Supermarkets, shops and factory halls want their hard floors washed every day, and can't find staff for the hours when the floor is free. They need an autonomous floor scrubber: a driverless machine that wets, scrubs and dries the floor in one pass, among shelves and people.

It passes single doors, turns at the end of an aisle, and leaves no wet trail behind a turn. Staff see over it. One person fills and empties it, takes off worn brushes and clears caught dirt without tools, and can push it away when it's dead. It works wet, with mild detergent, and must never hit a person or drive off a step. Customers keep their 24 V, 40 A chargers.

The maker is a sheet-metal and machine-building shop with a small assembly crew. Its deburring tumbler takes blanks up to 300 mm long; longer edges are brushed.

| Target or limit | Value |
|---|---|
| Clean water carried | 33 L |
| Scrubbed width | at least 400 mm |
| Speed | at least 1.0 m/s |
| Run time | 2 h at 1,200 W, 24 V |
| Length, width, height | at most 1,000, 850, 1,250 mm |
| Turn on the spot | within 1,200 mm |
| Empty mass | at most 180 kg |
| Ramp, full | 8% |
| Flat door sill | 15 mm |
| Air | 5 to 40 °C |
| Stopping for people and drops | ISO 13849-1, PL d |
| Volume | 300 a year |
| Manufacturing cost | 9,000 euros, with tooling spread over 900 machines |

**Design reasoning**

**What the floor asks of the drive**

I size the drive at the mass limit: 180 kg plus 33 kg of water. On an 8% ramp, with 2% rolling loss and 90 N allowed for cleaning drag, it needs 213 x 9.81 x 0.10 + 90 = 299 N. Two wheels of 200 mm share that, so each needs 15 N m.

The other hard cases are a stop from full speed, a shelf leg struck by the drying gear, and a foot set on whatever sticks out behind.

**Three contacts, and an empty middle**

Two driven wheels and one castor always stand on the floor, so they need no suspension; four wheels would. The castor swivels 436 mm ahead of the axle. Turning about the axle's middle, the bumper's front corners sweep a radius of 543 mm.

One motor with a differential would put a shaft across the machine at 100 mm height. I want that place for the pivot of the squeegee, so each wheel is a bought hub motor: 15 N m rated, 40 peak, with a 16 N m spring brake. A lever at the rear opens both brakes when a dead robot has to be pushed.

**Two small brushes instead of a large one**

The brushes lie between castor and axle. Two discs of 230 mm, 232 apart, would leave a dirty strip if they stood side by side. I skew the pair by 14 degrees: the left one runs 56 mm ahead, the tracks overlap by 5, and the width is 232 x cos 14° + 230 = 455 mm. The pair takes 286 mm of length. A single disc of only 400 mm would take 114 more, and the robot would grow from 903 to 1,017 mm.

The deck weighs about 15 kg, and two springs bring the floor force to about 22 kg. With friction of 0.4 at a mean radius of 88 mm, each brush needs 108 x 0.4 x 0.088 = 3.8 N m; its gear motor is rated at 4.5. To drop a worn brush, the driver spins it and brakes, so that its studs run on to the wide ends of their slots.

**Lifting level, floating on the floor**

Deck and squeegee must stay level while they rise. Each hangs on a parallelogram of two forked steel arms, 170 mm long. Both lifts use the same arm and the same 1,000 N actuator, which saves parts and money. The deck rises 55 mm and the squeegee 32. Raised, the deck and its springs load the actuator with about 230 N. Each actuator's lower pin runs in a slot, so the load follows the floor once it has landed.

**Drying through a turn**

The squeegee is a crescent whose rear lip spans about 700 mm, well beyond the brushes. It swings 15 degrees each way about a spindle on the axle line and rolls 2 degrees, so both ends follow the floor. Guard rollers lead it past shelves. Their mount is drawn for 400 N on a roller; whether a shelf leg struck at full speed gives more has to be worked out.

Somebody will step on it when it's raised. The robot rears at an estimated 700 N, which is about 250 N m at the spindle. In its 25 mm journal that gives 32 x 250,000 / (π x 25³) = 163 MPa. Stainless 304 yields at about 205, which is too thin a margin under a person, as the 700 is only an estimate. So the spindle is 17-4PH in condition H1025, which yields at 1,000 MPa. The actuator then holds 700 + 13 x 9.81 = 828 N. One rated at 750 would be 78 short, so both lifts have actuators rated at 1,000. They are geared down from 10 to 7.5 mm/s, so that the motor and its current stay the same. The robot rears only until the squeegee stands on the floor, but the squeegee is still no step. The link at the spindle's foot is 299 mm long, so that it still goes into the tumbler.

**Water high, openings on top**

The clean tank stands in front of the recovery tank, and one lid covers both openings. Stacked tanks would hide the lower one from a hand with a cloth. Both are rotationally moulded in HDPE, which suits 300 a year and asks for wide radii and even walls.

HDPE moves. Over the 520 mm between the clean tank's upper and lower screws, 1% of moulding scatter and 35 K of warming come to 8 mm. So the clean tank is clamped at one screw and the recovery tank along one side; the other screws are tight on spacers, which have up to 9 mm each way in slots.

**Steel inside, formed plastic outside**

The frame is mild steel, laser-cut and bent, which is the shop's own trade. Tabs of 12 mm locate the plates in slots before welding, so the jigs stay simple. Pivots are tapped in line afterwards.

Every 9,000 euros of tooling adds 10 euros to each of the 900 machines. Large injection moulds for shell, face and side covers lose on that count, and these are vacuum-formed with walls of 3 mm. Forming asks for draft and no undercuts, so the front shell has no return along its diagonal edge. Only small pieces such as sensor bezels, eyes and the debris basket are injection-moulded. Gaskets and mats are die-cut, bearing parts are turned, and the curved squeegee beam is sand-cast.

**Energy, and a stop that needs no computer**

At 24 V, 1,200 W draws 50 A, so 2 h take 100 Ah. I buy a lithium iron phosphate pack of 125 Ah.

A two-channel relay drops the motors' contactor and the wheels' torque, while the computer stays on. At the mass limit the brakes give 320 N / 213 kg = 1.5 m/s². On the level the robot stops from 1.2 m/s in 0.12 + 0.48 = 0.60 m, inside a protective field of 0.85 m; down an 8% ramp it would take about 1.1 m. Without a clear field and a floor seen ahead it creeps at 0.1 m/s, where the bumper edge ahead and four floor sensors can still stop it.

**Leads and hoses**

On the mast, each lead of the computer, drivers, relay, converter and radio has a keyed socket of its own. The leads on the left arch over the battery hatch, and those to the deck hang in slack. The suction hose is 720 mm long; the squeegee takes 705 of it when lowered and swung. The brake cables bend at ten diameters. Straight down and forward, the bumper edge's lead would rub on the bulkhead's lower edge, so it goes through the bulkhead in a grommet of its own. The leads under the lower shelf pass its lips as near as 3 mm, and wear a braided sleeve there.

**Building and servicing it**

The welded frame gets its handle and castor first, then tanks, suction and battery. Deck and squeegee carrier are built on the bench with their arms, and pinned in, mostly through 16 mm access holes, before the wheels close the way. Electronics, covers, brushes and squeegee follow. The battery slides out to the left with its strap on. Two knobs free the squeegee, and wing screws its rear blade; the front blade needs a hex key.

**Check against the brief**

- Clean water: 33 L brimful as drawn, without margin. A moulding 1% small each way holds 3%, or 1 L, less and misses, so the tank must grow by that. The run ends with 2 L left, or at 23 L gathered, so a full load may need one emptying on the way.
- Scrubbed width: met, 455 mm.
- Speed: met, 1.2 m/s.
- Run time: met by calculation, with four fifths of the charge.
- Chargers: to be tested. Socket and fuse take 24 V and 40 A, but an older charger's voltage has to suit the lithium pack.
- Length: met, 903 mm over bumper and handle, and about 936 with the squeegee at full swing.
- Width: met, 754 mm over the guard rollers. At full swing one roller reaches 385 mm from the centre line.
- Height: met, 1,102 mm with the lid shut.
- Turning: met, 1,086 mm.
- Dry floor behind a turn: to be tested. On the spot, a brush reaches 398 mm from the axle's middle and the blade only 385, or 358 to the side once the robot drives off. So before such a turn it stops the water, raises the brushes and then drives on 0.2 m. The left brush, whose middle lies 113 mm to the side and 260 ahead of the axle, has then left its last wet disc 60 ahead. The wet floor ahead ends √(113² + 60²) + 115 = 243 mm from the axle's middle, inside the blade's 358. Drips from the brushes are to be tested.
- Mass: estimated at 145 kg, to be weighed.
- Ramp: met by calculation with brushes and squeegee raised: 213 x 9.81 x 0.10 x 0.1 / 2 = 10.4 N m needed, 15 rated. Cleaning on it at the mass limit isn't shown: that needs all 15, and the drag in it has to be measured. The tyres' grip on a wet ramp is to be tested.
- Sill: 21 mm is free under the lowest fixed rollers; the castor's climb is to be tested. From rest it takes √(38² - 23²) / 23 = 1.3 times the castor's load; if the tyres can't push that, the castor must be larger.
- Air: the tank fixings allow for it. How warm computer, drivers and battery get under the covers at 40 °C has to be worked out. The lift drivers could overheat if both were stalled for good, which is to be tested.
- PL d: missed. I know of no safety-rated lidar that fits the 66 mm slot, and the view of drops at speed passes through the ordinary computer. Down a ramp the stop is longer than the field, and behind the robot no safety-rated sensor looks for people. The slot must grow for a certified lidar with a field beyond that 1.1 m stop, and a second one must watch the floor ahead; their fit and price have to be worked out, and whether the second tells a ramp or a wet floor from a drop is to be tested. Behind, a bumper edge must stand out past handle and squeegee, for which the length leaves 64 mm, with reversing held to 0.1 m/s. It must swing aside by hand, as the squeegee comes off to the rear.
- Brushes and dirt without tools: met for the dirt, as basket and squeegee come off by hand; dropping a brush by spin and brake is to be tested.
- Pushing it when dead: not shown. The lifts are self-locking, so brushes and squeegee may still be down; the push has to be measured that way.
- Wet work with detergent: not shown. The actuators are IP65, but the hub and brush motors still need a protection class, and the paint a trial.
- Volume: to be tested. The processes suit 300 a year, but the crew's hours aren't worked out.
- Cost: not costed, which must be done before release. Formed covers, shared lift parts and the laser-cut frame serve it.

Still to be tested are the top cover when the open lid is pushed against its stop, the squeeze of the vacuum and lidar gaskets, and whether any lead still chafes on a steel edge, where it could short.

Not yet in the model that follows, and holding up its release:

- lidars and rear edge
- larger clean tank

design.py (build123d, millimetres) builds the pieces and their assembly, and ends with product, the parts list, where each made piece names the folder of its shop programs. Its other words: bodies: what moves as one, the first standing still; joins: how the copies of a body hold; joints: a tree, each at 0 in the pose drawn; stops: copies that meet at the end of a range; loops: pins that close a linkage; rolls: how it runs on the floor; springs: their two ends; cables: drawn only; order: each copy with the way it comes from, and how far; show: about six seconds of the product at work; along: threaded on before the wire is fixed; carries: the load of its use; yearly: how many are made in a year; spec: the ratings, loads, sizes and flows of such a product; drives: what moves each axis; tools: tool points with their payload. Part 1 of 5:

FILE: design.py
"""Autonomous floor scrubber. It drives toward -y; +x is its left side."""

import functools
from math import acos, asin, atan, cos, degrees, hypot, radians, sin, sqrt, tan

from build123d import *


# Stock
WALL = 3  # formed covers
T1, T2, T3, T5, T6, T10 = 1.52, 1.9, 3.04, 4.76, 6.35, 9.53  # sheet and plate
CLEAR = {3: 3.4, 4: 4.5, 5: 5.5, 6: 6.6, 8: 9, 10: 11}  # clearance holes by screw
PILOT, CLINCH = 2.3, 5.4  # holes for 2.9 screws in plastic, and for M4 clinch nuts
BREAK = 0.3  # of cut edges that a hand meets
GAP, BLEND = 0.6, 5  # seam between covers, and the radius of their creases
COVER_HOLE = 6.5  # under flanged M4 screws a cover shifts 1.2 each way on the welded frame, until its seams are even
THIN = 2  # moulded bezels
COVE, THIN_COVE, RIB_ROOT = WALL / 2, THIN / 2, THIN / 4  # radii in the inside corners of mouldings

# Body: upright below the knee, leaning in above it
KNEE = 331
FRONT, HALF, CORNER = -515, 294, 140  # plan at the knee
RAKE, LEAN, FLARE = 1.6, 4.6, 1.7  # front leans back, sides lean in, sides open toward the rear
HEM = 58  # lower edge of the body
PROUD, EDGE = 12, 4.6  # white covers stand off the body: their crown and their edge

# Diagonal trim
TRIM_AT, TRIM_ANGLE, TRIM_GAP = (-50, 634), 47, 40
TRIM_ENDS, TRIM_W, TRIM_T = (-372, 398), 27, 2
SHELL_CLIPS, COVER_CLIPS = (-305, -105, 95, 285), (-205, -5, 195)  # along the trim
CLIP_W, CLIP_BLOCK, CLIP_HOLE, TRIM_SLOT = 20, (54, 74), 6, 5.4

# Front shell
SHELL_CREASE, SHELL_TOP, SHELL_TIP = 362, 990, (165, 985)
CHIN, CHEEK_ANGLE, CHEEK_W = (-506, 757), 52.5, 38  # edge round the face, and its bevel
CHIN_HALF, CHEEK_AT = 153, (216, 812)
NOTCH_TOP, NOTCH_LOW, NOTCH_Z = 82, 61, 715
SHELL_BEVEL = 11
SHELL_GAP = 28  # the diagonal edge has no return, which would lock the shell on its tool

# Face
FACE_Z, FACE_REAR = (700, 1017), -270
EYE_X, EYE_Z, EYE_OD, EYE_ID, EYE_GAP, EYE_BACK = 108, 927, 96, 77, 8, -474
FACE_SONAR, FACE_SONAR_FLOOR = (143, 818), -480
SONAR_MOUTH, SONAR_FLOOR, SONAR, SONAR_EARS, SONAR_EAR_T, SONAR_NOSE = (80, 54), (60, 35), (50, 27), 33, 3.5, 9
CAMERA_Z, CAMERA_EARS, CAMERA_WINDOW, CAMERA_FRONT = 735, 52, (86, 17), -506
CAMERA_BACK, CAMERA_HOLE, CAMERA_HOLE_Z = -494, (117, 28), 737
CAMERA_DIP = 25  # with 58 degrees of view, the upper camera sees the floor from 0.6 to 3 m ahead of the castor
FACE_SCREWS = ((-290, 1003), (-320, 740))

# Sensor band and lidar slot
BAND_TOP, BAND_REAR, BAND_LEG = 372, -285, -394
BAND_STEP, BAND_FRONT, BAND_CORNER = (231, 243), -520, 130
PANEL_FRONT, PANEL_RIM = -524, ((0, 303), (174, 303), (204, 289), (244, 188))
SLOT_Z, SLOT_END, SLOT_WALL, SLOT_HALF, SLOT_FACET = (122, 188), -313, -436, 285, 13
SLOT_SCREW = (194, 174)  # x and z of the two screws in the slot's back wall
BAND_SONAR, BAND_SONAR_FLOOR = (172, 244), -508
FUNNEL_Z, FUNNEL_MOUTH, FUNNEL_THROAT, FUNNEL_BACK = 264, (114, 64), (50, 27), -478
BAND_SCREWS = ((-312, 295), (-345, 90))
BAND_SEAM, BUMPER_NOTCH = (-310, 354), (-383, 95, 106)  # the seam across the diagonal's foot: y at the top, z at the rear; the notch over each end of the bumper: y, lower and upper z
LOW_LIDAR_Y, LOW_LIDAR_Z, PLINTH = -480, 170, (124, 68)

# Bumper
NOSE_Z = 100
SHELF_FRONT, SHELF_CORNER, SHELF_OFF, SHELF_POST = -536, 127, 3, 16
SHELF_TOP = NOSE_Z + T6 + SHELF_POST + WALL
SHELF_POSTS = ((150, -480), (-150, -480))
EDGE_OUT, EDGE_H, EDGE_END = 11, 19, -365
EDGE_FLANGE, EDGE_BACK, EDGE_IN, EDGE_BAR, CASTOR_ROOM = 3, -8, -24, 12.7, 90

# Side covers
COVER_FRONT, COVER_LOW, COVER_TIP, COVER_REAR = -301, 62, 941, ((312, 908), (165, 410), (-85, 62))
COVER_BEVELS = (30, 30, 10, 10, 10, 10)
SIDE_SONAR, SIDE_MOUTH = (-203, 244), (68, 46)
MAGNETS = ((-235, 110), (-40, 190))

# Top cover
TOP_Z, TOP_EDGE, TOP_BEVEL, TOP_SKIRT, TOP_REAR = 1040, 1030, 12, 905, 350
TOP_RIM = ((-300, 1030), (80, 1020), (273, 971), (350, 934))
TOP_CROWN = ((55, 1040), (273, 984), (350, 946))
TOP_SCREWS = ((243, 930), (-200, 960))
LIDAR_Y, LIDAR_D, LIDAR_TOP, PEDESTAL_Z = -449, 92, 1102, 1017
COWL_HALF, COWL_REAR, COWL_TOP, COWL_SCREWS = 93, -384, 1042, (65, 1029)
COWL_EAVE, SHUT_OFF = 7, 5  # the roof runs on past the side walls; the degrees by which a mould's halves lean where they shut on each other
NOSE_D, NOSE_FRONT, NOSE_LOW = 102, -513, 982
LID_HALF, LID_Y, LID_T, LATCH_Y, LID_NOTCH = 190, (-356, 42), 6, -9, (25, 90, -35)  # notches: depth, length, y
HINGE_X, HINGE_Y, HINGE_HOLES = 132, -359, (11, 21)
SCREEN, SCREEN_AT, BUTTON_X = (250, 165), 112, 182

# Rear
REAR_Y, REAR_KNEE, REAR_ANGLE, REAR_LENGTH = 123, 308, 16.5, 615
REAR_COVER, REAR_COVER_HALF, REAR_CROWN, REAR_FLANGE = (60, 565), (292, 259), 22, 34
REAR_SCREWS = ((272, 85), (256, 330), (243, 540))
HOSE_SLOT, HOSE_SLOT_AT = (60, 170), 372
HOSE_BOW, HOSE_BENDS = (110, 315), (740, 600, 460, 340, 200)  # x and y of the suction hose's slack, and the heights of its bends: it is 720 long, and the squeegee takes 705 when lowered and swung
VENT, VENT_AT, VENT_PITCH, VENTS = (110, 8), (125, 330), 20, 6
EXHAUST_HOLE, EXHAUST_AT, EXHAUST_DIP = (42, 46), (-153, 195), 35
REAR_SONAR, HOSE_CLIP, HOSE_CLIP_H, CLIP_PEG = (183, 270), (115, 470), 32, 11
HANDLE, HANDLE_D, HANDLE_AT = (400, 55), 25, 592

# Running gear
AXLE_Y, WHEEL_D, WHEEL_W, WHEEL_OUT = -40, 200, 70, 283
BRACKET_X, SHAFT_D, SHAFT_FLATS, SHAFT_L = 198, 20, 16, 36
TIP_AT = (115, 55)  # y and z of two rollers that catch the robot if it rears; 21 over the floor, they clear a sill of 20 and a ramp of 7.9 degrees
BOWDEN_D, BOWDEN_BEND, BOWDEN_DROP, BOWDEN_LOOP = 4, 10, (50, 30), 160  # the brakes' cables: their bends in diameters, x and y where they pass the chassis, y of their corner behind the brackets
BOWDEN_CLIP, BOWDEN_EYE = (60, 163), 9  # y and z of a clip's screw, and its eye over it: it keeps the cable off the tyre
ARCH_HOLE, ARCH_HOLE_AT = 7, (-36, 68)  # in the hem beside each wheel
CASTOR_Y, CASTOR_D, CASTOR_TRAIL, CASTOR_HOLES = -476, 76, 26, (76, 50)

# Frame
CHASSIS_Z, FRAME_OFF = 205, -WALL - 0.1  # leaves room for the powder coat
FLOOR = CHASSIS_Z + T5
FRAME_FRONT, FRAME_TOP = -372, 1013
BAY_HALF, BAY_Y, CROSS_Y, RAM_BAY, GANTRY_HALF, GANTRY_W = 175, (-400, -184), -139, (112, 98, 61), 80, 44
MAST_Y, MAST_EARS = -363, (98, 180)
WHEEL_LEADS, MAST_LEADS, NOSE_LEADS, SPILL_AT, LEAD_HOLE = (150, 50), (218, 975), (60, -418), (-275, -192), 22
ACCESS = 16  # holes for a straight driver
# The plates locate each other by tabs in slots, and are then welded. Where the tabs lie along each edge:
TAB_W, TAB_PLAY, TAB_SINK = 12, 0.3, 0.5
TABS = {"across": (150, -150), "rail": (80, -80), "pedestal": (50, -50), "bracket": (-110, 30), "chassis": (-280, -10), "lower shelf": (-350, -225), "upper shelf": (-150, 50),
        "mast": (440, 620), "rear plate": (150, 480), "deck post": (-236, -198), "carrier post": (-5, 50)}
DECK_HANGER_TAB, WIPER_HANGER_TAB = (-416, 115), (-120, 178)  # y in the chassis, z in the plate ahead

# Both lifts are parallelograms with the same arms and actuator
ARM, ARM_W, ARM_WEB, ARM_DEPTH, POST_X = 170, 25, (20, 40), 26, 30
BUSH_FLANGE, ARM_PLAY = 1, 0.6
ARM_OUT = POST_X + T6 + ARM_PLAY + BUSH_FLANGE + T5
LUG_GAP, LUG_HIGH, LUG_LOW, LUG_SLOT, PIN_HOLE = 22, 30, 40, 28, 8.4
WIPER_LUG, WIPER_SLOT = 78, 66  # the lowered squeegee can rise 52, as at the foot of a ramp of 8 degrees
RAM_CLOSED, DECK_STROKE, WIPER_STROKE = 175, 70, 50  # both run about 15 past the floor, so that the load floats in its slot

# Brush deck, drawn raised
DECK_LIFT, DECK_Y, DECK_R, BRUSH_PITCH, BRUSH_D = 55, -272, 120, 232, 230
DECK_SKEW = 14  # the left brush runs 56 ahead of the right one, so that their tracks overlap by 5 before the bristles splay; they scrub 455
DECK_Z = DECK_LIFT + 77
DECK_PIVOT_Y, DECK_PIVOTS = -382, (150, 230)
BRISTLE, BLOCK_T, PLATE_D, STUD_R, STUD_TURN = 25, 15, 160, 58, 28  # a dropped brush is 47 high, and slides out 11 under the hem
PLATE_Z = DECK_LIFT + BRISTLE + BLOCK_T
HUB_L, HUB_FLANGE, HUB_BOSS, HUB_PILOT, HUB_WELL, HUB_BORE, HUB_PCD = 30, (62, 8), 36, (30, 24), (25, 2.5), 16, 50
MOTOR_PCD, MOTOR_PILOT, WATER_R = 76, 50, 95
# The deck weighs 15 kg; two springs across the parallelogram bring it to 22 kg on the floor.
DECK_SPRING, DECK_SPRING_X, SPRING_PIN = (14, 2, 56), 53, 8  # outside, wire, coils: 134 free inside its hooks, 72 N on the floor and 106 N raised
BRUSH_MAGNET, MAGNET_R, MAGNET_ANGLES, MAGNET_WINDOW = (10, 3), 62, (60, 180, 300), 20
RIM_H, SKIRT_Z, SKIRT_T, SKIRT_SCREW_Z, SKIRT_SCREWS = 40, (DECK_LIFT + 6, 126), 3, 115, (32, 72)  # the screws lie so far along each straight

# Squeegee, drawn raised
WIPER_LIFT, WIPER_PIVOT_Y, WIPER_PIVOTS, WIPER_RAM_Y = 32, -120, (115, 165), 85
FRONT_ARC, REAR_ARC, BEAM_END, BEAM_Z = (-191, 451), (-103, 409), 49, (56, 94)  # arcs: y of the centre, radius of the seat
FRONT_BLADE, REAR_BLADE = (3, 52, 55), (4, 58.5, 60)  # thickness, half angle at the top and at the lip
BLADE_Z, BLADE_SCREW_Z, BLADE_NOTCHES = (WIPER_LIFT, 92), 70, (6, 18, 30, 42)
FRONT_BAND, REAR_BAND, BAND_Z = 47.5, 55, (55, 90)
REAR_STRIP = (1.5, 34.925, 0.5)  # thickness, width and edge radius: the rear band comes off by hand, and is round-edged stock
FRONT_SCREWS, REAR_SCREWS_AT = (8, 26, 44), (8, 22, 36, 50)
PORT_Y, PORT_D, KNOB_AT = 283, 30, (90, 274)
ROLLER_AT, ROLLER_D, ROLLER_H = (343, 35), 68, 23
ROLLER_NOTCH = ((44, 123, 10), (44, 156, 12), (85, 156, 10))  # y, z and radius: behind each roller the side frame lets it swing in, also when the beam has risen and rolled
TAIL_AT, TAIL_D, END_SCREWS = (222, 308), 40, ((233, 213), (291, 168))
BLADE_BEND, SHIM_T = 4, 2  # the tail castors land when the blades have bent so far; shims on their stems set it
SWING = 15  # each way, until a guard roller lies beside the side cover
SWING_STOP_R, STOP_PIN, CARRIER_Z, SPRING_Y = 55, (12, 20), 108, (106, 170)  # the spring is hooked on a post at each end
SPRING = (14, 1.6, 21)  # outside, wire, coils: 57 free inside its hooks, 22 N centred and 42 N at full swing
# The mount bears a foot on the raised beam until the robot rears (700 N, 250 N m at the spindle), and 400 N on a guard roller.
HOUSING_D, HOUSING_L, HOUSING_PCD, BEARING = 68, 56, 58, (25, 47, 12)  # sealed stainless 6005 bearings
JOURNAL, SPINDLE_FOOT, BEARING_SEAT = 24.985, 19.985, 46.98  # g6 sliding fits, and N7
LINK_HALF, LINK_DEPTH, LINK_CHEEK, LINK_Y = 36.6, 35, 24, (-66, 190, 233)  # a channel; y of its front, and where its web and its cheeks end
LINK_BORES, LINK_TABS, LINK_DRAIN, LINK_DRAINS = (25, 20), (-10, 150), 30, (15, 70, 120, 165)  # a welded floor closes it to a box
TILT_BAR, TILT_L, TILT_SCREWS, TILT_SLOT = (63.5, 114.3), 36.6, (205, 225), 2  # the slot sets the blades' pitch, 2.9 degrees each way
YOKE_Y, YOKE_HALF, ROLL_Z, ROLL, ROLL_PIN, ROLL_BUSH = 235, 100, 120, 2, (20, 40), (23, 30, 16.5, 1.5)  # the beam rolls, so that its ends follow the floor by 12
ROLL_STOP, ROLL_STOP_R = (12, 40), 48  # a dowel over the roll pin

# Tanks and suction
TANK_SHELF = DECK_Z + T3 + LUG_LOW + RAM_CLOSED + LUG_HIGH + T3
UPPER_SHELF, TANK_SHELF_Y, UPPER_SHELF_Y, SHELF_LIP = 640, (-372, -205), (-204, 82), 32
TANK_HALF, TANK_TOP, TANK_R, BEAD_HALF, INSERT = 205, 990, 25, (22, 8), (10, 12)
CLEAN_Y, CLEAN_WALL, CLEAN_NECK, OUTLET = (MAST_Y, -208), 5, (90, 1012), (-55, -315)
CLEAN_BEAD, CLEAN_BEADS, CLEAN_INSERTS = 8, (535, 685, 835), ((170, 420), (170, 940), (-170, 420), (-170, 940))
DIRTY_Y, DIRTY_WALL, DIRTY_NECK = (-200, 66), 8, (280, 170, 1028.4)
DIRTY_BEAD, DIRTY_BEADS, DIRTY_INSERTS = 12, (-135, -60, 60, 135), ((165, -150), (165, 16), (-165, -150), (-165, 16))
# The inserts stray by 1% and grow by 0.53% in 35 K. Each tank is clamped at one place; its other screws are tight on spacers, and their washers slide.
TANK_HOLE, TANK_SLOT, TANK_WASHER, TANK_SPACER = 15, 26, (6.4, 30, 3), (6.2, 8, 4.5)  # a spacer has 3.5 each way in a hole, and 9 along a slot
TANK_SLIDERS = (1, 2, 3, 6, 7)  # the inserts that have a spacer; it holds the washer 1.5 off the plate, where moulding and stock scatter by 1.2 at worst
CLEAN_SWITCH, DIRTY_SWITCH = (-285, 425), (-135, 897)  # y and z on the right wall: 2 litres left, and 23 litres gathered
WELL_HALF, WELL_Y, WELL_FLANGE, WELL_DRAIN, WELL_DRAIN_D = 208, (-362.5, 47.5), (220, 53), (-190, -204), 9
PIPE_D, PIPE_WALL, GROMMET_D, INLET_Z, INLET_Y, INLET_R, INLET_DROP, STAY_Z = 38.1, 1.5, 46, 935, (-18, 226), 76, 780, 856
VACUUM_AT, VACUUM_PCD, VACUUM_POST, STANDPIPE_TOP, DRAIN_AT = (100, -62), 170, 76, 955, (-105, 12)
WELD_NUT, CUFF, STRETCH = 4, (47, 30), 0.97  # rubber bores are 3% under what they grip
FOAM_T, FOAM_SET, LIDAR_FOAM, PAD_T, PAD_SET = 8, 5.6, 4.5, 4, 3  # free and fitted; gaskets are squeezed by 30%, the battery's pads by 25%
BATTERY, BATTERY_Y, MAT_T, STRAP_W, STRAP_HOLE, STRAP_PAD = (330, 185, 240), -80, 3, 40, (188, 10), (130, 60)
BATTERY_PLAY, RAIL = 0.8, (200, 12)  # the play is that to each rail, and to each leg of the strap
HATCH_TOP, HATCH_REAR = FLOOR + MAT_T + BATTERY[2] + 11, BATTERY_Y + BATTERY[1] / 2 + 4.5  # the battery slides out with its strap on
BATTERY_SOCKET, BATTERY_SOCKET_AT, BATTERY_PLUG = (40, 22, 15), (-35, 385), 32

# Electrics: centre and size of each box on the mast (x, z) and on the chassis (x, y)
ON_MAST = {"Computer": ((0, 890), (220, 130, 55)), "Converter": ((170, 780), (110, 70, 36)), "Radio": ((170, 640), (110, 70, 32)),
           "Wheel driver": ((-150, 490), (180, 96, 36)), "Brush driver": ((150, 490), (150, 96, 36)), "Bus bar": ((0, 412), (110, 30, 50)), "Safety relay": ((-176, 725), (120, 70, 54))}
# Each lead has a keyed socket of its own under its box. Rows of sockets, each toward +x, with the lead's diameter:
LEADS = {"Computer": [{"relay": 4, "right sonars": 3, "upper camera": 4, "board": 3, "lidar": 5, "lower camera": 4, "radio": 4, "supply": 4, "left sonars": 3, "screen": 5}],
         "Converter": [{"computer": 4, "supply": 4, "radio": 3}], "Radio": [{"computer": 4, "supply": 3}],
         "Wheel driver": [{"relay": 4, "right wheel": 10, "left wheel": 10, "minus": 7, "plus": 7, "board": 3, "link": 3}],
         "Brush driver": [{"link": 3, "plus": 7, "minus": 7, "vacuum": 8, "right brush": 7, "left brush": 7}],
         "Safety relay": [{"cliff 2": 3, "edge": 3, "cliff 1": 3, "lidar": 4, "cliff 4": 3, "cliff 3": 3}, {"stop": 4, "wheel driver": 4, "mirror": 3, "board": 4, "computer": 4}]}
SOCKET_ROWS, SOCKET_L, SOCKET_WALL, PLUG_L = (18, 42), 8, 2, 40  # the rows lie so far from the mast; a lead runs straight for the length of its plug
ON_CHASSIS = {"Contactor": ((235, -300), (56, 50, 60)), "Fuse": ((262, 65), (70, 30, 28)), "Pump": ((-235, -294), (100, 64, 62)), "Water valve": ((-235, -165), (44, 36, 58))}
ON_REAR = {"Isolator": 215, "Charge socket": 125, "Drain valve": -115, "Strainer": -232, "Brake release": 48.5}
PANEL_Z, PANEL_HOLE, PANEL_SCREWS = 256, 42, 29
FOOT = 3.5  # of boxes and cable rings: their screws end 0.5 short of the tank behind the mast
RING, MAST_RINGS, SHELF_RINGS = (56, 50, 12), ((-180, 564), (-77, 564), (-12, 564), (48, 564), (76, 690)), ((168, -250), (-168, -250))
CLIFF, FRONT_CLIFF, REAR_CLIFF, CLIFF_LEAD_Z, CLIFF_HOLE = (30, 20, 12), (203, -480), (232, 93), 92, 7
EDGE_LEAD_X = -90  # where the bumper edge's lead goes through the bulkhead, beside the castor's opening
BOARD, BOARD_R, BOARD_AT, BOARD_HOLES, BOARD_T, STANDOFF = (160, 100), 3, (-35, 640), (150, 90), 1.6, (4.2, 12)
PLUG_ROWS = {-38: {"valve": -62, "pump": -45, "squeegee": -22, "deck": 2, "contactor": 24, "power": 44, "supply": 62},
             38: {"levels": -60, "start": -40, "right eye": -20, "left eye": 0, "drivers": 20, "computer": 40, "safety": 58}}
PLUGS = {name: (u, v) for v, row in PLUG_ROWS.items() for name, u in row.items()}
EYE_BOARD_D, EYE_PLUG = 102, (0, 10)


# ---------------------------------------------------------------- modelling aids

LOW = (Align.CENTER, Align.CENTER, Align.MIN)
CUT = Mode.SUBTRACT
FAR = 1200
SIDES = (1, -1)


def path(points, close=True):
    """Lines through (u, v) or (u, v, corner radius)."""
    spots = [Vector(p[0], p[1]) for p in points]
    corners = []
    for k, (p, spot) in enumerate(zip(points, spots)):
        if len(p) < 3:
            corners.append((spot, None, spot))
            continue
        a, b = (spots[k - 1] - spot).normalized(), (spots[(k + 1) % len(spots)] - spot).normalized()
        half = acos(a.dot(b)) / 2
        corners.append((spot + a * (p[2] / tan(half)), spot + (a + b).normalized() * (p[2] / sin(half) - p[2]), spot + b * (p[2] / tan(half))))
    edges = []
    for k, (start, middle, end) in enumerate(corners):
        if middle is not None:
            edges.append(Edge.make_three_point_arc(start, middle, end))
        following = corners[(k + 1) % len(corners)][0]
        if (close or k + 1 < len(corners)) and (following - end).length > 1e-6:
            edges.append(Edge.make_line(end, following))
    return Wire(edges)


def outline(points):
    face = Face(path(points))
    return face if face.normal_at().Z > 0 else -face


def both(points):
    """A half outline and its mirror image."""
    return [*points, *((-p[0], *p[1:]) for p in reversed(points))]


def two_sided(points):
    """A half outline and its mirror image across the x axis."""
    return [*points, *((p[0], -p[1], *p[2:]) for p in reversed(points))]


def oblong(w, h, r, u=0, v=0):
    return outline([(u + a * w / 2, v + b * h / 2, r) for a, b in ((1, -1), (1, 1), (-1, 1), (-1, -1))])


def oval(size, grow=0, u=0, v=0):
    return oblong(size[0] + 2 * grow, size[1] + 2 * grow, min(size) / 2 + grow, u, v)


def disc(d, u=0, v=0):
    return Face(Wire.make_circle(d / 2, Plane((u, v, 0))))


def across(y):
    """Sketch plane in x and z; its normal points forward."""
    return Plane((0, y, 0), x_dir=(1, 0, 0), z_dir=(0, -1, 0))


def along(x):
    """Sketch plane in y and z."""
    return Plane((x, 0, 0), x_dir=(0, 1, 0), z_dir=(1, 0, 0))


def level(z):
    return Plane.XY.offset(z)


def prism(face, plane, depth):
    return Solid.extrude(plane * face, plane.z_dir * depth)


def taper(*sections):
    """A ruled solid through (face, plane) sections."""
    return Solid.make_loft([(plane * face).outer_wire() for face, plane in sections], ruled=True)


def block(xs, ys, zs):
    return Solid.make_box(abs(xs[1] - xs[0]), abs(ys[1] - ys[0]), abs(zs[1] - zs[0]), Plane((min(xs), min(ys), min(zs))))


def rod(d, start, way, length):
    return Solid.make_cylinder(d / 2, length, Plane(start, z_dir=way))


def facing(point, way, x_dir=None):
    """A place whose z axis points along way."""
    return Plane(point, x_dir=x_dir, z_dir=way).location


def spun(profile):
    """A solid of revolution about z from (radius, z) corners."""
    return Solid.revolve(Plane.XZ * outline(profile), 360, Axis.Z)


def polar(r, angle, u=0, v=0):
    return u + r * cos(radians(angle)), v + r * sin(radians(angle))


def allowance(t, angle):
    """The flat length of a bend whose inner radius is one thickness."""
    return radians(abs(angle)) * 1.38 * t


def deduction(t, angle=90):
    """How much shorter the flat is than both legs, measured on its underside."""
    return (4 if angle > 0 else 2) * t * tan(radians(abs(angle)) / 2) - allowance(t, angle)


def folded(flat, t, bends):
    """A flat pattern on z = 0, bent at (x, angle) along y; what lies at x = 0 stays put."""
    blank = prism(flat, Plane.XY, t)
    strip = lambda a, b: (blank & block((a, b), (-FAR, FAR), (-1, t + 1))).solids()
    parts, base = [], []
    for way in SIDES:
        edge, wing = way * FAR, []
        for x, angle in sorted((b for b in bends if b[0] * way > 0), key=lambda b: -abs(b[0])):
            half = way * allowance(t, angle) / 2
            axis = Axis((x - half, 0, 2 * t if angle > 0 else -t), (0, -way * angle, 0))
            spans = [s.bounding_box() for s in strip(x - 0.001, x + 0.001)]
            wing = [(Pos(-2 * half) * s).rotate(axis, abs(angle)) for s in (*wing, *strip(x + half, edge))]
            wing += [Solid.revolve(along(x - half) * outline([(b.min.Y, 0), (b.max.Y, 0), (b.max.Y, t), (b.min.Y, t)]), abs(angle), axis) for b in spans]
            edge = x - half
        parts += wing
        base.append(edge)
    return strip(*base)[0].fuse(*parts, tol=1e-4).clean()


def sheet_part(flat, t, bends=()):
    with BuildPart(mode=Mode.PRIVATE) as part:
        if bends:
            add(folded(flat, t, bends))
        else:
            extrude(flat, amount=t, dir=(0, 0, 1))
    return part.part


def pierced(face, *holes):
    """A sketch with openings: faces, or (diameter, centres). Holes of 3, 4, 5, 6 and 8 are tapped."""
    with BuildSketch(mode=Mode.PRIVATE) as sketch:
        add(face)
        for hole in holes:
            if isinstance(hole, tuple):
                with Locations([tuple(p) for p in hole[1]]):
                    Circle(hole[0] / 2, mode=CUT)
            else:
                add(hole, mode=CUT)
    return sketch.face()


def tabbed(face, *edges):
    """A sketch with tabs: (the way they point, the thickness that they enter, their roots)."""
    with BuildSketch(mode=Mode.PRIVATE) as sketch:
        add(face)
        for angle, t, roots in edges:
            with Locations([Location(tuple(p), angle - 90) for p in roots]):
                add(outline(both([(TAB_W / 2, -2), (TAB_W / 2, t - TAB_SINK - 0.8), (TAB_W / 2 - 0.8, t - TAB_SINK)])))
    return sketch.face()


def slots(angle, t, spots, play=TAB_PLAY):
    """The openings for tabs of thickness t; their length lies along angle."""
    return [Location(tuple(p), angle) * Face.make_rect(TAB_W + play, t + play) for p in spots]


def mirrored(x, y):
    return [(s * x, y) for s in SIDES]


def free_length(spring):
    """Of a close-wound tension spring, inside its two hooks."""
    outer, wire, coils = spring
    return (coils + 1) * wire + 2 * (outer - 2 * wire)


def coil(spring, length):
    with BuildPart(mode=Mode.PRIVATE) as tube:
        Cylinder(spring[0] / 2, length, align=LOW)
        Cylinder(spring[0] / 2 - spring[1], length, align=LOW, mode=CUT)
    return tube.part


def corners(w, h, u=0, v=0):
    return [(u + a * w / 2, v + b * h / 2) for a in SIDES for b in SIDES]


def shave(solid, planes, sink=0):
    """What lies behind all the planes, each moved in by sink."""
    for plane in planes:
        solid = solid.split(plane.offset(-sink), Keep.BOTTOM)
    return solid


def creases(solid, least, most=180):
    """The edges at which the surface turns by least to most degrees, each with the normals of its two faces."""
    normals = {}
    for face in solid.faces():
        for edge in face.edges():
            normals.setdefault(edge, []).append(face.normal_at(edge @ 0.5))
    return {edge: pair for edge, pair in normals.items() if least < pair[0].get_angle(pair[-1]) < most}


def blended(solid, r, least, most):
    return solid.solid().fillet(r, list(creases(solid.solid(), least, most)))


def coved(room, r, mouth, least=30):
    """The room in a moulding, with all corners rounded but those round its mouth, which lies at that height."""
    return room.solid().fillet(r, [edge for edge in creases(room.solid(), least) if abs((edge @ 0.5).Z - mouth) > 0.1])


def inside_corners(part):
    return [edge for edge, (a, b) in creases(part, 20).items() if part.solid().is_inside(edge @ 0.5 + (a - b).normalized() * 0.03)]


def drafted(shape, plane, depth, degree):
    """shape(grow) drawn from the plane through depth; it opens by degree."""
    return taper((shape(0), plane), (shape(abs(depth) * tan(radians(degree))), plane.offset(depth)))


def pilot(spot, plane, depth):
    """A cored hole for a 2.9 screw."""
    return drafted(lambda grow: disc(PILOT + 0.1 + 2 * grow, *spot), plane, depth, -0.7)


def flipped(plane):
    return Plane((-plane.origin.X, plane.origin.Y, plane.origin.Z), z_dir=(-plane.z_dir.X, plane.z_dir.Y, plane.z_dir.Z))


# ---------------------------------------------------------------- the body's surface

OUTWARD = Vector(cos(radians(FLARE)), -sin(radians(FLARE)), 0)
REARWARD = Vector(sin(radians(FLARE)), cos(radians(FLARE)), 0)
UPWARD = Vector(tan(radians(RAKE)) * tan(radians(FLARE)) - tan(radians(LEAN)) / cos(radians(FLARE)), tan(radians(RAKE)), 1)
TRIM_WAY = Vector(cos(radians(TRIM_ANGLE)), sin(radians(TRIM_ANGLE)))


def side_point(y, z, off=0, upper=None):
    """The point of the left side at y and z, off outside the body."""
    rise = z - KNEE if (z > KNEE if upper is None else upper) else 0
    return Vector(HALF - CORNER + (CORNER + off - rise * tan(radians(LEAN)) + (y - FRONT - CORNER) * sin(radians(FLARE))) / cos(radians(FLARE)), y, z)


def side_plane(y, z, off=0, side=1, upper=None):
    upper = z > KNEE if upper is None else upper
    point, normal = side_point(y, z, off, upper), (OUTWARD + Vector(0, 0, tan(radians(LEAN)) * upper)).normalized()
    turn = lambda v: Vector(side * v.X, v.Y, v.Z)
    return Plane(turn(point), x_dir=turn(REARWARD), z_dir=turn(normal))


def trim_point(s, aside=0):
    """(y, z) at s along the diagonal, and aside from it toward the front shell."""
    return TRIM_AT[0] + s * TRIM_WAY.X - aside * TRIM_WAY.Y, TRIM_AT[1] + s * TRIM_WAY.Y + aside * TRIM_WAY.X


def trim_edge(z, aside):
    return trim_point((z - TRIM_AT[1] - aside * TRIM_WAY.X) / TRIM_WAY.Y, aside)


def ring(z, off, rear, front=FRONT, corner=CORNER, upper=None, slope=0, through=0):
    """The body's outline on the plane at height z, or on one that rises by slope from (through, z)."""
    upper = z > KNEE if upper is None else upper
    centre = side_point(front + corner, KNEE, -corner)
    sweep, r = radians(90 - FLARE), corner + off
    start, end = centre + Vector(0, -r, 0), centre + OUTWARD * r
    way = UPWARD if upper else Vector(0, 0, 1)
    lift = lambda p: p + way * ((z + slope * (p.Y - through) - p.Z) / (1 - slope * way.Y))
    a, b, c, d = (lift(p) for p in (start, start + Vector(r * tan(sweep / 2), 0, 0), end, end + REARWARD * (rear - end.Y)))
    middle = lift(centre + Vector(sin(sweep / 2), -cos(sweep / 2), 0) * r)
    other = lambda p: Vector(-p.X, p.Y, p.Z)
    bow = lambda p, q, m, e: Edge.make_bezier(p, q, e, weights=[1, cos(sweep / 2), 1]) if slope else Edge.make_three_point_arc(p, m, e)
    return Wire([Edge.make_line(other(a), a), bow(a, b, middle, c), Edge.make_line(c, d), Edge.make_line(d, other(d)), Edge.make_line(other(d), other(c)), bow(other(c), other(b), other(middle), other(a))])


def hull(off, z0, z1, rear, **plan):
    return Solid.make_loft([ring(z, off, rear, upper=z0 >= KNEE, **plan) for z in (z0, z1)], ruled=True)


def bevel(a, b, width, low, high, upper):
    """The plane that rises from low at the edge a-b to high at width to the right of it."""
    way = (Vector(*b) - Vector(*a)).normalized()
    p, q = side_point(*a, low, upper), side_point(*b, low, upper)
    normal = (q - p).cross(side_point(a[0] + way.Y * width, a[1] - way.X * width, high, upper) - p)
    return Plane(p, z_dir=normal if normal.X > 0 else -normal)


def crown_plane(k):
    """The top cover's sloping face k, with y running down it."""
    (y0, z0), (y1, z1) = TOP_CROWN[k : k + 2]
    return Plane((0, y0, z0), x_dir=(1, 0, 0), z_dir=(0, z0 - z1, y1 - y0))


CONSOLE = crown_plane(0)
REAR = Plane((0, REAR_Y, REAR_KNEE), x_dir=(-1, 0, 0), z_dir=(0, cos(radians(REAR_ANGLE)), -sin(radians(REAR_ANGLE))))


def side_holes(spots):
    return [rod(COVER_HOLE, p.origin - p.z_dir * (WALL + 1), p.z_dir, WALL + 4) for s in SIDES for p in (side_plane(y, z, 0, s) for y, z in spots)]


def inside(y, z):
    """Half the room between the side frames."""
    return side_point(y, z, FRAME_OFF - T3 / cos(radians(LEAN * (z > KNEE)))).X - 0.03


# ---------------------------------------------------------------- covers


@functools.cache
def shell_body(sink=0):
    """The front shell as a solid, longer than it is trimmed to."""
    slope, step = tan(radians(CHEEK_ANGLE)), CHEEK_W / cos(radians(CHEEK_ANGLE))
    tuck = (SHELL_CREASE - KNEE) * 2 * tan(radians(LEAN))
    rings = [ring(2 * KNEE - SHELL_CREASE, PROUD - tuck - sink, 330, FRONT + 2 * (PROUD - EDGE) - tuck, upper=True), ring(SHELL_CREASE, PROUD - sink, 330)]
    rings += [ring(CHIN[1] + k * step, EDGE - k * (PROUD - EDGE) - sink, 330, slope=slope, through=CHIN[0]) for k in (-1, 0.7)]
    edges = (((CHIN[0], SHELL_TOP), SHELL_TIP), (SHELL_TIP, trim_edge(962, SHELL_GAP)))
    bevels = [bevel(a, b, SHELL_BEVEL, EDGE + 0.4, PROUD, True) for a, b in edges]
    body = shave(Solid.make_loft(rings, ruled=True), [level(SHELL_TOP + 14), Plane((0, trim_point(0)[0], trim_point(0)[1]), z_dir=(0, TRIM_WAY.Y, -TRIM_WAY.X))])
    body = shave(body, bevels + [flipped(p) for p in bevels], sink)
    dish = lambda grow: outline(both([(NOTCH_LOW + 0.6 * grow, NOTCH_Z - grow), (NOTCH_TOP + 32 + grow, CHIN[1] + 60)]))
    return body - taper((dish(-5), across(CHIN[0] + 0.5 + 1.1 * sink)), (dish(25), across(CHIN[0] - 14 + 1.1 * sink)))


def cheek_z(y):
    return CHIN[1] + (y - CHIN[0]) * tan(radians(CHEEK_ANGLE))


# What the shell is trimmed to, seen from the front and from the side
SHELL_CHIN = both([(NOTCH_LOW, NOTCH_Z, 7), (NOTCH_TOP, CHIN[1] - 2, 7), (CHIN_HALF, CHIN[1] - 2, 120), (*CHEEK_AT, 10), (CHEEK_AT[0], 900)])
SHELL_SIDE = [(-480, 960), (-480, cheek_z(-480) + 6, 7), (-460, cheek_z(-460)), (CHIN[0] + (SHELL_TOP - CHIN[1]) / tan(radians(CHEEK_ANGLE)), SHELL_TOP, 60), (*SHELL_TIP, 80),
              (*trim_edge(962, SHELL_GAP), 10), (*trim_edge(KNEE, SHELL_GAP), 70), (-560, KNEE)]


def make_front_shell():
    with BuildPart() as shell:
        add(shell_body())
        add(prism(outline([*SHELL_SIDE, (-560, 960)]), along(-FAR / 2), FAR), mode=Mode.INTERSECT)
        add(shell_body(WALL), mode=CUT)
        add(prism(outline(SHELL_CHIN), across(-420), 150), mode=CUT)
    return shell.part


def eye_arcs(grow=0):
    """The upper and the lower arc of an eye."""
    with BuildSketch(mode=Mode.PRIVATE) as arcs:
        Circle(EYE_OD / 2 + grow)
        Circle(EYE_ID / 2 - grow, mode=CUT)
        Rectangle(2 * EYE_OD, EYE_GAP - 2 * grow, mode=CUT)
        fillet(arcs.vertices().filter_by(lambda v: abs(v.Y) < EYE_GAP), max(1.8 + grow, 0.5))
    return arcs.faces()


def face_openings():
    eyes = [Pos(s * EYE_X, EYE_Z) * arc for s in SIDES for arc in eye_arcs(0.2)]
    sonars = [oval(SONAR_MOUTH, 0, s * FACE_SONAR[0], FACE_SONAR[1]) for s in SIDES]
    return eyes, [*sonars, oblong(*CAMERA_HOLE, 5.5, 0, CAMERA_HOLE_Z)]


FACE_SIDE = [(-560, FACE_Z[1]), (FACE_REAR, FACE_Z[1], 6), (FACE_REAR, FACE_Z[0]), (-560, FACE_Z[0])]


def make_face():
    with BuildPart() as face:
        add(hull(0, FACE_Z[0] - 2, FACE_Z[1] + 2, 0))
        add(hull(-WALL, FACE_Z[0] - 5, FACE_Z[1] + 5, 10), mode=CUT)
        add(prism(outline(FACE_SIDE), along(-FAR / 2), FAR), mode=Mode.INTERSECT)
        for opening in sum(face_openings(), []):
            add(prism(opening, across(-450), 80), mode=CUT)
        add(side_holes(FACE_SCREWS), mode=CUT)
    return face.part


@functools.cache
def band_body(sink=0, past=0):
    low = dict(front=BAND_FRONT, corner=BAND_CORNER)
    rings = [ring(HEM - past, -sink, -200, **low), ring(BAND_STEP[0] - sink / 4, -sink, -200, **low), ring(BAND_STEP[1] - sink / 4, -sink, -200), ring(KNEE, -sink, -200), ring(BAND_TOP + past, -sink, -200)]
    on_panel = lambda x, z: Vector(x, PANEL_FRONT + BAND_CORNER - sqrt(BAND_CORNER**2 - max(x - HALF + BAND_CORNER, 0) ** 2), z)
    rim = [on_panel(*p) for p in PANEL_RIM]
    bevels = [Plane(a, z_dir=Vector(way).cross(a - b)) for a, b, way in zip(rim, rim[1:], ((0, 1, 1.3), (0.4, 1, 0.9), (0.6, 1, 0)))]
    panel = shave(hull(-sink, 150, KNEE - 1, -210, front=PANEL_FRONT, corner=BAND_CORNER), [*bevels, *map(flipped, bevels[1:])], sink)
    return blended(Solid.make_loft(rings, ruled=True) + panel.split(across(-470), Keep.TOP), BLEND - sink, 12, 62)


BAND_SIDE = [(-560, SLOT_Z[1]), (SLOT_END, SLOT_Z[1], 8), (SLOT_END, SLOT_Z[0], 8), (BAND_LEG, SLOT_Z[0]), (BAND_LEG, HEM - 20)]
BAND_NOTCH = [(y, BUMPER_NOTCH[k], 2.5) for y, k in ((BAND_LEG - 6, 2), (BUMPER_NOTCH[0], 2), (BUMPER_NOTCH[0], 1), (BAND_LEG - 6, 1))]
BAND_MITRE = [(BAND_SEAM[0] + k * (BAND_REAR - BAND_SEAM[0]), BAND_TOP + k * (BAND_SEAM[1] - BAND_TOP)) for k in (-0.2, 1.2)]


def band_openings():
    return [*(oval(SONAR_MOUTH, 0, s * BAND_SONAR[0], BAND_SONAR[1]) for s in SIDES), oblong(*FUNNEL_MOUTH, 5, 0, FUNNEL_Z)]


def make_sensor_band():
    with BuildPart() as band:
        add(band_body())
        add(band_body(WALL, 5), mode=CUT)
        split(bisect_by=across(BAND_REAR), keep=Keep.TOP)
        for waste in ([*BAND_SIDE, (-560, HEM - 20)], BAND_NOTCH, [*BAND_MITRE, (BAND_REAR + 20, BAND_TOP + 20)]):
            add(prism(outline(waste), along(-FAR / 2), FAR), mode=CUT)
        for opening in band_openings():
            add(prism(opening, across(-470), 80), mode=CUT)
        add(side_holes(BAND_SCREWS), mode=CUT)
    return band.part


def shelf_ring(z, off, rear=-340):
    return ring(z, SHELF_OFF + off, rear, front=SHELF_FRONT + SHELF_OFF, corner=SHELF_CORNER)


def shelf_body(sink=0, past=0):
    return Solid.make_loft([shelf_ring(NOSE_Z - past, past / 18 - sink), shelf_ring(SHELF_TOP - 7 - 0.4 * sink, -1 - sink), shelf_ring(SHELF_TOP - sink, -8 - 0.4 * sink)], ruled=True)


SHELF_NOTCH = both([(SLOT_HALF - SLOT_FACET + 0.2, SLOT_WALL - 0.5, 6), (SLOT_HALF + 1.7, SLOT_WALL + SLOT_FACET + 1, 6), (SLOT_HALF + 6, BAND_LEG + 20)])


def make_bumper_shelf():
    with BuildPart() as shelf:
        add(shelf_body())
        add(shelf_body(WALL, 5), mode=CUT)
        split(bisect_by=across(BAND_LEG - GAP), keep=Keep.TOP)
        add(prism(outline(SHELF_NOTCH), level(NOSE_Z - 5), 50), mode=CUT)
    return shelf.part


COVER_OUTLINE = [(COVER_FRONT, COVER_LOW), ((KINK := trim_edge(KNEE + 5, -TRIM_GAP / 2))[0], KINK[1], 120), (*trim_edge(COVER_TIP, -TRIM_GAP / 2), 3), (*COVER_REAR[0], 10), (*COVER_REAR[1], 120), (*COVER_REAR[2], 10)]


@functools.cache
def cover_body(sink=0):
    """The left side cover as a solid, down past the side frame."""
    corners = [p[:2] for p in COVER_OUTLINE]
    planes = [side_plane(0, KNEE, PROUD, upper=upper) for upper in (False, True)]
    for k, (a, b) in enumerate(zip(corners, corners[1:] + corners[:1])):
        for upper in {a[1] > KNEE + 10 or k == 1, b[1] > KNEE + 10}:
            planes.append(bevel(a, b, COVER_BEVELS[k], EDGE + 0.6, PROUD, upper))
    return shave(block((230, 350), (COVER_FRONT - 30, 345), (COVER_LOW - 25, COVER_TIP + 30)), planes, sink)


def side_opening():
    return oval(SIDE_MOUTH, 0, *SIDE_SONAR)


def make_left_side_cover():
    with BuildPart() as cover:
        add(cover_body())
        add(prism(outline(COVER_OUTLINE), along(240), 120), mode=Mode.INTERSECT)
        add(cover_body(WALL), mode=CUT)
        add(prism(side_opening(), along(280), 60), mode=CUT)
    return cover.part


def make_right_side_cover():
    return mirror(make_left_side_cover(), Plane.YZ)


@functools.cache
def top_body(sink=0, past=0):
    rings = [ring(TOP_SKIRT - past, -sink, 420), ring(TOP_EDGE - 0.45 * sink, -sink, 420), ring(TOP_Z - sink, -TOP_BEVEL - 0.36 * sink, 420)]
    rims = []
    for a, b in zip(TOP_RIM, TOP_RIM[1:]):
        p, q = side_point(*a), side_point(*b)
        rims.append(Plane(p, z_dir=(q - p).cross(Vector(-TOP_BEVEL, 0, TOP_Z - TOP_EDGE - 1))))
    rims.append(Plane(side_point(TOP_REAR - 14, TOP_SKIRT), z_dir=(1, 1, 0.15)))
    back = [Plane((0, TOP_REAR, TOP_SKIRT), z_dir=(0, 1, 0.06)), Plane((0, TOP_REAR, TOP_RIM[-1][1]), z_dir=(0, 1, 0.7))]
    return shave(Solid.make_loft(rings, ruled=True), [crown_plane(0), crown_plane(1), *back, *rims, *map(flipped, rims)], sink)


TOP_SIDE = [(-560, FACE_Z[1] + GAP), (FACE_REAR + GAP, FACE_Z[1] + GAP, 5), (FACE_REAR + GAP, TOP_SKIRT - 20)]
TOP_NOTCH = both([(COWL_HALF + GAP, COWL_REAR + GAP, 5), (COWL_HALF + GAP, -520)])
HINGE_FIXED = [(s * HINGE_X + d * HINGE_HOLES[0], HINGE_Y - HINGE_HOLES[1]) for s in SIDES for d in SIDES]
SCREEN_HOLES = [(a * (SCREEN[0] / 2 - 7), SCREEN_AT + b * (SCREEN[1] / 2 - 7)) for a in SIDES for b in SIDES]


def lid_outline(grow=0):
    return oblong(2 * (LID_HALF + grow), LID_Y[1] - LID_Y[0] + 2 * grow, 20 + grow, 0, sum(LID_Y) / 2)


def console_openings():
    # Panel holes of 22.3 for IEC 60947 buttons
    return [oblong(SCREEN[0] - 26, SCREEN[1] - 26, 6, 0, SCREEN_AT), *(disc(22.3, s * BUTTON_X, SCREEN_AT) for s in SIDES)]


def make_top_cover():
    with BuildPart() as top:
        add(top_body())
        add(top_body(WALL, 5), mode=CUT)
        add(prism(outline([*TOP_SIDE, (-560, TOP_SKIRT - 20)]), along(-FAR / 2), FAR), mode=CUT)
        for opening in (outline(TOP_NOTCH), lid_outline(1.5), *(disc(COVER_HOLE, *p) for p in HINGE_FIXED)):
            add(prism(opening, level(1000), 50), mode=CUT)
        for opening in (*console_openings(), *(disc(CLEAR[4], *p) for p in SCREEN_HOLES)):
            add(prism(opening, CONSOLE.offset(-8), 16), mode=CUT)
        add(side_holes(TOP_SCREWS), mode=CUT)
    return top.part


def rear_outline(inset=0, r=12):
    return outline(both([(REAR_COVER_HALF[0] - inset, REAR_COVER[0] + inset, r), (REAR_COVER_HALF[1] - inset, REAR_COVER[1] - inset, r)]))


def rear_body(sink=0):
    """The rear cover's raised middle; z = 0 is the rear plate."""
    shift = 0.41 * sink
    return taper((rear_outline(REAR_FLANGE + shift, 50 - shift), level(WALL - sink)), (rear_outline(REAR_FLANGE + REAR_CROWN - WALL + shift, 50 - REAR_CROWN + WALL - shift), level(REAR_CROWN - sink)))


def rear_openings():
    vents = [oval(VENT, 0, s * VENT_AT[0], VENT_AT[1] + VENT_PITCH * k) for s in SIDES for k in range(VENTS)]
    return {"hose slot": [oval(HOSE_SLOT, 0, 0, HOSE_SLOT_AT)], "exhaust": [oval(EXHAUST_HOLE, 0, *EXHAUST_AT)], "sonar": [oval(SIDE_MOUTH, 0, *p) for p in mirrored(*REAR_SONAR)], "vent": vents}


# Diameter and mouth: screws, whose nuts all sit in one plate, and the hose clip's screw and peg
REAR_HOLES = [*((CLEAR[4], (s * u, v, WALL)) for u, v in REAR_SCREWS for s in SIDES), (CLEAR[5], (*HOSE_CLIP, REAR_CROWN)), (4.1, (HOSE_CLIP[0] + CLIP_PEG, HOSE_CLIP[1], REAR_CROWN))]


def make_rear_cover():
    with BuildPart() as cover:
        add(prism(rear_outline(), Plane.XY, WALL))
        add(rear_body())
        fillet(cover.faces().sort_by(Axis.Z)[-1].edges(), WALL)
        add(rear_body(WALL), mode=CUT)
        for opening in sum(rear_openings().values(), []):
            add(prism(opening, level(-1), 40), mode=CUT)
        add([rod(d, mouth, (0, 0, -1), WALL) for d, mouth in REAR_HOLES], mode=CUT)
    return cover.part


def flat_lid():
    """A notch in each side takes four fingers, with 19 of free edge to hook under."""
    notches = [oblong(2 * LID_NOTCH[0], LID_NOTCH[1], 15, *p) for p in mirrored(LID_HALF, LID_NOTCH[2])]
    return pierced(lid_outline(), notches, (22.3, [(0, LATCH_Y)]), (CLEAR[4], [(x, 2 * HINGE_Y - y) for x, y in HINGE_FIXED])), LID_T


def make_lid():
    return sheet_part(*flat_lid())


def flat_trim():
    (low, high), half = TRIM_ENDS, TRIM_W / 2
    edge = [(low, -3), (low + 45, -half), (high - 45, -half), (high, -3), (high, 3), (high - 45, half), (low + 45, half), (low, 3)]
    return pierced(outline(edge), [oblong(TRIM_SLOT, CLEAR[3], 1.5, s) for s in SHELL_CLIPS + COVER_CLIPS]), TRIM_T


def make_trim():
    return sheet_part(*flat_trim())


def trim_plane(side, off=0):
    """On the side, with x up the diagonal."""
    plane = side_plane(*TRIM_AT, off, side)
    way = side_point(*trim_point(100)) - side_point(*TRIM_AT)
    return Plane(plane.origin, x_dir=(side * way.X, way.Y, way.Z), z_dir=plane.z_dir)


CLIP_RISE = cos(radians(LEAN))
CLIP_TAIL, CLIP_WALL, CLIP_DRAFT = 8, 2.5, 0.2


def clip_block(inset=0):
    """The clip's hollow foot, or with inset the pocket in it."""
    plan = lambda less: oblong(CLIP_W - 2 * less, CLIP_BLOCK[1] - CLIP_BLOCK[0] - 2 * less, 4 - less, 0, sum(CLIP_BLOCK) / 2)
    return taper((plan(inset), level(0 if inset else WALL * CLIP_RISE)), (plan(inset + CLIP_DRAFT), level(PROUD * CLIP_RISE - 0.1 - inset)))

def make_cover_clip():
    """Bonded inside a white cover; its tongue shifts 1.5 each way until it is screwed down under the trim."""
    with BuildPart() as clip:
        with BuildSketch():
            add(oblong(CLIP_W, CLIP_BLOCK[1] + CLIP_TAIL, 4, 0, (CLIP_BLOCK[1] - CLIP_TAIL) / 2))
            Circle(CLIP_HOLE / 2, mode=CUT)
        extrude(amount=WALL * CLIP_RISE)
        add(clip_block())
        add(clip_block(CLIP_WALL), mode=CUT)
    return clip.part


def sonar_hollow(seat, mouth):
    floor = oval(SONAR_FLOOR, -3 * (mouth != SONAR_MOUTH))
    room = taper((floor, seat.offset(SONAR_NOSE - 1)), (oval(mouth, -3), seat.offset(SONAR_NOSE + 3)), (oval(mouth, -2.2), seat.offset(50)))
    return blended(room, THIN_COVE, 45, 80) if mouth == SONAR_MOUTH else room


def sonar_pocket(seat, skin, mouth=SONAR_MOUTH):
    """A cup that fills an oval hole in a cover and is bonded to its inside. seat: the plane that the sensor is screwed to; skin(off): the cover's surface as a solid."""
    floor, behind = oval(SONAR_FLOOR, 1 - 3 * (mouth != SONAR_MOUTH)), skin(-WALL - 0.1)
    with BuildPart(mode=Mode.PRIVATE) as bezel:
        add(taper((floor, seat.offset(SONAR_NOSE - 1 - THIN)), (oval(mouth, -1), seat.offset(SONAR_NOSE + 2)), (oval(mouth, -0.2), seat.offset(50))) & behind)
        add((prism(oval((max(mouth[0], 70), mouth[1]), 3), seat, 50) & behind) - skin(-WALL - 0.1 - THIN))  # flange
        if mouth == SONAR_MOUTH:  # the deep cups stand square behind their flange
            fillet(inside_corners(bezel.part), THIN_COVE)
        add((drafted(lambda grow: oval(mouth, grow), seat, 50, -1) & skin(0.6)) - behind)  # rim
        for s in SIDES:
            add(drafted(lambda grow: disc(5.8 + 2 * grow, s * SONAR_EARS), seat, SONAR_NOSE + 1, 1) & behind)
            add(pilot((s * SONAR_EARS, 0), seat, 6.5), mode=CUT)
        add([sonar_hollow(seat, mouth), prism(oval(SONAR, 0.25), seat, 20)], mode=CUT)
    return bezel.part


def front_seat(x, y, z):
    return Plane((x, y, z), x_dir=(1, 0, 0), z_dir=(0, -1, 0))


FACE_SEATS = [front_seat(s * FACE_SONAR[0], FACE_SONAR_FLOOR + SONAR_NOSE, FACE_SONAR[1]) for s in SIDES]
BAND_SEATS = [front_seat(s * BAND_SONAR[0], BAND_SONAR_FLOOR + SONAR_NOSE, BAND_SONAR[1]) for s in SIDES]
SIDE_SEATS = [side_plane(SIDE_SONAR[0], SIDE_SONAR[1], PROUD - SONAR_NOSE - 3, s) for s in SIDES]
REAR_SEATS = [Plane(REAR.location * Pos(*p, REAR_CROWN - WALL - SONAR_NOSE)) for p in mirrored(*REAR_SONAR)]


SIDE_BEZEL = (SIDE_MOUTH[0] - 0.2, SIDE_MOUTH[1])


def face_skin(off):
    return hull(off, *FACE_Z, 0)


def panel_skin(off):
    return hull(off, 150, 320, -200, front=PANEL_FRONT, corner=BAND_CORNER)


def side_skin(off):
    return block((-90, 90), (-90, 90), (-50, SONAR_NOSE + WALL + off))


def make_left_face_bezel():
    return sonar_pocket(FACE_SEATS[0], face_skin)


def make_right_face_bezel():
    return mirror(make_left_face_bezel(), Plane.YZ)


def make_band_bezel():
    return sonar_pocket(BAND_SEATS[0], panel_skin)


def make_side_bezel():
    return sonar_pocket(Plane.XY, side_skin, SIDE_BEZEL)


CAMERA_SEAT = Plane(front_seat(0, CAMERA_BACK, CAMERA_Z + (CAMERA_BACK - CAMERA_FRONT) * tan(radians(CAMERA_DIP))).location * Rot(CAMERA_DIP, 0, 0))


def camera_skin(off):
    return CAMERA_SEAT.to_local_coords(face_skin(off))


def camera_window(wall=0):
    return drafted(lambda grow: oval(CAMERA_WINDOW, wall + grow), Plane.XY, 25, 2)


def camera_plate(inset, degree):
    """The notch in the front shell, drawn along the camera's axis."""
    low, high = (CAMERA_SEAT.to_local_coords(Vector(0, CAMERA_FRONT, z)).Y for z in (NOTCH_Z, CHIN[1] - 2))
    shape = lambda less: outline(both([(NOTCH_LOW - 0.6 * less, low + less, 6), (NOTCH_TOP - 1.7 * less, high - less, 2)]))
    return drafted(lambda grow: shape(inset - grow), Plane.XY, 30, degree)


def make_camera_bezel():
    """z = 0 is the camera's seat, which dips toward the floor."""
    with BuildPart() as bezel:
        add((camera_plate(1.5, 1) & camera_skin(3)) - camera_skin(0.1))
        add(camera_window(THIN) & camera_skin(1))
        for s in SIDES:
            add(drafted(lambda grow: disc(5.8 + 2 * grow, s * CAMERA_EARS), Plane.XY, 25, 1) & camera_skin(1))
        fillet(inside_corners(bezel.part), THIN_COVE)
        add(camera_plate(5.5, 1) - camera_skin(2.2), mode=CUT)
        add([camera_window(), *(pilot((s * CAMERA_EARS, 0), Plane.XY, 10) for s in SIDES)], mode=CUT)
    return bezel.part


FUNNEL_DEPTH = FUNNEL_BACK - PANEL_FRONT


def funnel_ring(size, grow, r):
    return oblong(size[0] + 2 * grow, size[1] + 2 * grow, r)


def funnel_hollow():
    return taper((funnel_ring(FUNNEL_THROAT, 0, 5), level(0)), (funnel_ring(FUNNEL_MOUTH, -2.6, 3), level(FUNNEL_DEPTH - WALL)), (funnel_ring(FUNNEL_MOUTH, -2.5, 3), level(FUNNEL_DEPTH + 1)))


def make_camera_funnel():
    """z = 0 is the camera's seat."""
    flange = FUNNEL_DEPTH - WALL - 0.1
    with BuildPart() as funnel:
        add(taper((funnel_ring(FUNNEL_THROAT, 2.5, 7), level(0)), (funnel_ring(FUNNEL_MOUTH, -0.2, 5), level(flange))))
        add(prism(funnel_ring(FUNNEL_MOUTH, 5, 8), level(flange), -THIN))
        fillet(inside_corners(funnel.part), COVE)
        add(drafted(lambda grow: outline(both([(CAMERA_EARS, -0.7 - grow), (CAMERA_EARS, 0.7 + grow)])), level(1), flange - 2, 0.6))  # ribs
        for s in SIDES:
            add(drafted(lambda grow: disc(5.4 + 2 * grow, s * CAMERA_EARS), level(0), flange - 1, 0.6))
        fillet(inside_corners(funnel.part), RIB_ROOT)
        add(drafted(lambda grow: funnel_ring(FUNNEL_MOUTH, grow - 0.2, 4.8), level(flange), WALL + 0.6, -1))  # rim
        add([funnel_hollow(), *(pilot((s * CAMERA_EARS, 0), level(0), 10) for s in SIDES)], mode=CUT)
    return funnel.part


EYE_SCREWS = [(s * (EYE_OD + EYE_ID) / 4, 0) for s in SIDES]
EYE_SEATS = [front_seat(s * EYE_X, EYE_BACK, EYE_Z) for s in SIDES]


def eye_ring(out, degree):
    """A ring that stands out beyond the arcs at the seat, and closes by degree toward the face."""
    outer, inner = (drafted(lambda grow: disc(d + 2 * s * (out + grow)), EYE_SEATS[0], 32, -degree) for d, s in ((EYE_OD, 1), (EYE_ID, -1)))
    return outer - inner


def eye_hollow():
    """The light channel over the LEDs, less the screw bosses and their ribs."""
    seat = EYE_SEATS[0]
    room = eye_ring(1.7, 1) & face_skin(-WALL - 0.1 - THIN)
    room += [prism(arc, seat, 32) & face_skin(-THIN - 0.2) for arc in eye_arcs(-THIN)]
    for spot in EYE_SCREWS:
        room -= [drafted(lambda grow: disc(5.8 + 2 * grow, *spot), seat, 32, 1), drafted(lambda grow: oblong(18, 1.2 + 2 * grow, 0.3, *spot), seat, 32, 0.6)]
        room += pilot(spot, seat, 10)
    return room


def make_left_eye():
    with BuildPart() as eye:
        add(eye_ring(1.7 + THIN, 1) & face_skin(-WALL - 0.1))
        for arc in eye_arcs():
            add((prism(arc, EYE_SEATS[0], 40) & face_skin(-0.15)) - face_skin(-WALL - 1))
        add(eye_hollow(), mode=CUT)
    return eye.part


def make_right_eye():
    return mirror(make_left_eye(), Plane.YZ)


COWL_LOW, COWL_BOSS = FACE_Z[1] + GAP, -489.5


def nose_plan(inset, narrow=0):
    return oblong(NOSE_D - 2 * inset - narrow, 70 - 2 * inset - narrow / 10, 32 - inset - 0.4 * narrow, 0, NOSE_FRONT + 35)


def cowl_body(sink=0):
    """With sink, the room in it, which is open to the rear."""
    half, rear = COWL_HALF - sink, COWL_REAR + 10 * sink
    plan = drafted(lambda grow: outline(both([(half + grow, -520), (half + grow, rear + grow, 5)])), level(COWL_LOW), 30, -1)
    hump = outline(both([(half - 1, COWL_LOW), (half - 1.3, TOP_EDGE - 0.5 * sink), (COWL_HALF - 18 - 0.3 * sink, COWL_TOP - sink)]))
    hump = prism(hump, across(rear - 3), 170) & hull(-0.1 - sink, COWL_LOW, COWL_TOP + 5, 0)
    nose = drafted(lambda grow: nose_plan(sink - grow), level(COWL_LOW), COWL_TOP - sink - COWL_LOW, -1)
    base = top_body(sink, 5 * bool(sink)) & plan
    if not sink:
        return base + hump + nose
    pad = lambda x: drafted(lambda grow: oblong(14 + 2 * grow, 20 + 2 * grow, 2, x, COWL_BOSS - 10.25), level(COWL_LOW), 30, 0.7)
    return coved(base, COVE, COWL_LOW) + coved(hump + nose, COVE, COWL_LOW) - [pad(s * COWL_SCREWS[0]) for s in SIDES]


def cowl_relief():
    """The room under the eave: the side walls end on a slant, inside the top cover."""
    y, z = COWL_REAR - COWL_EAVE, TOP_Z - WALL
    foot = y - (z - COWL_LOW) * tan(radians(SHUT_OFF))
    return prism(outline([(foot, COWL_LOW), (y, z, COVE), (0, z), (0, COWL_LOW)]), along(-FAR / 2), FAR)


def cowl_screw_hole(side):
    x, z = side * COWL_SCREWS[0], COWL_SCREWS[1]
    return rod(CLEAR[3], (x, COWL_BOSS + 1, z), (0, -1, 0), 10) + rod(7, (x, COWL_BOSS - WALL, z), (0, -1, 0), 50)
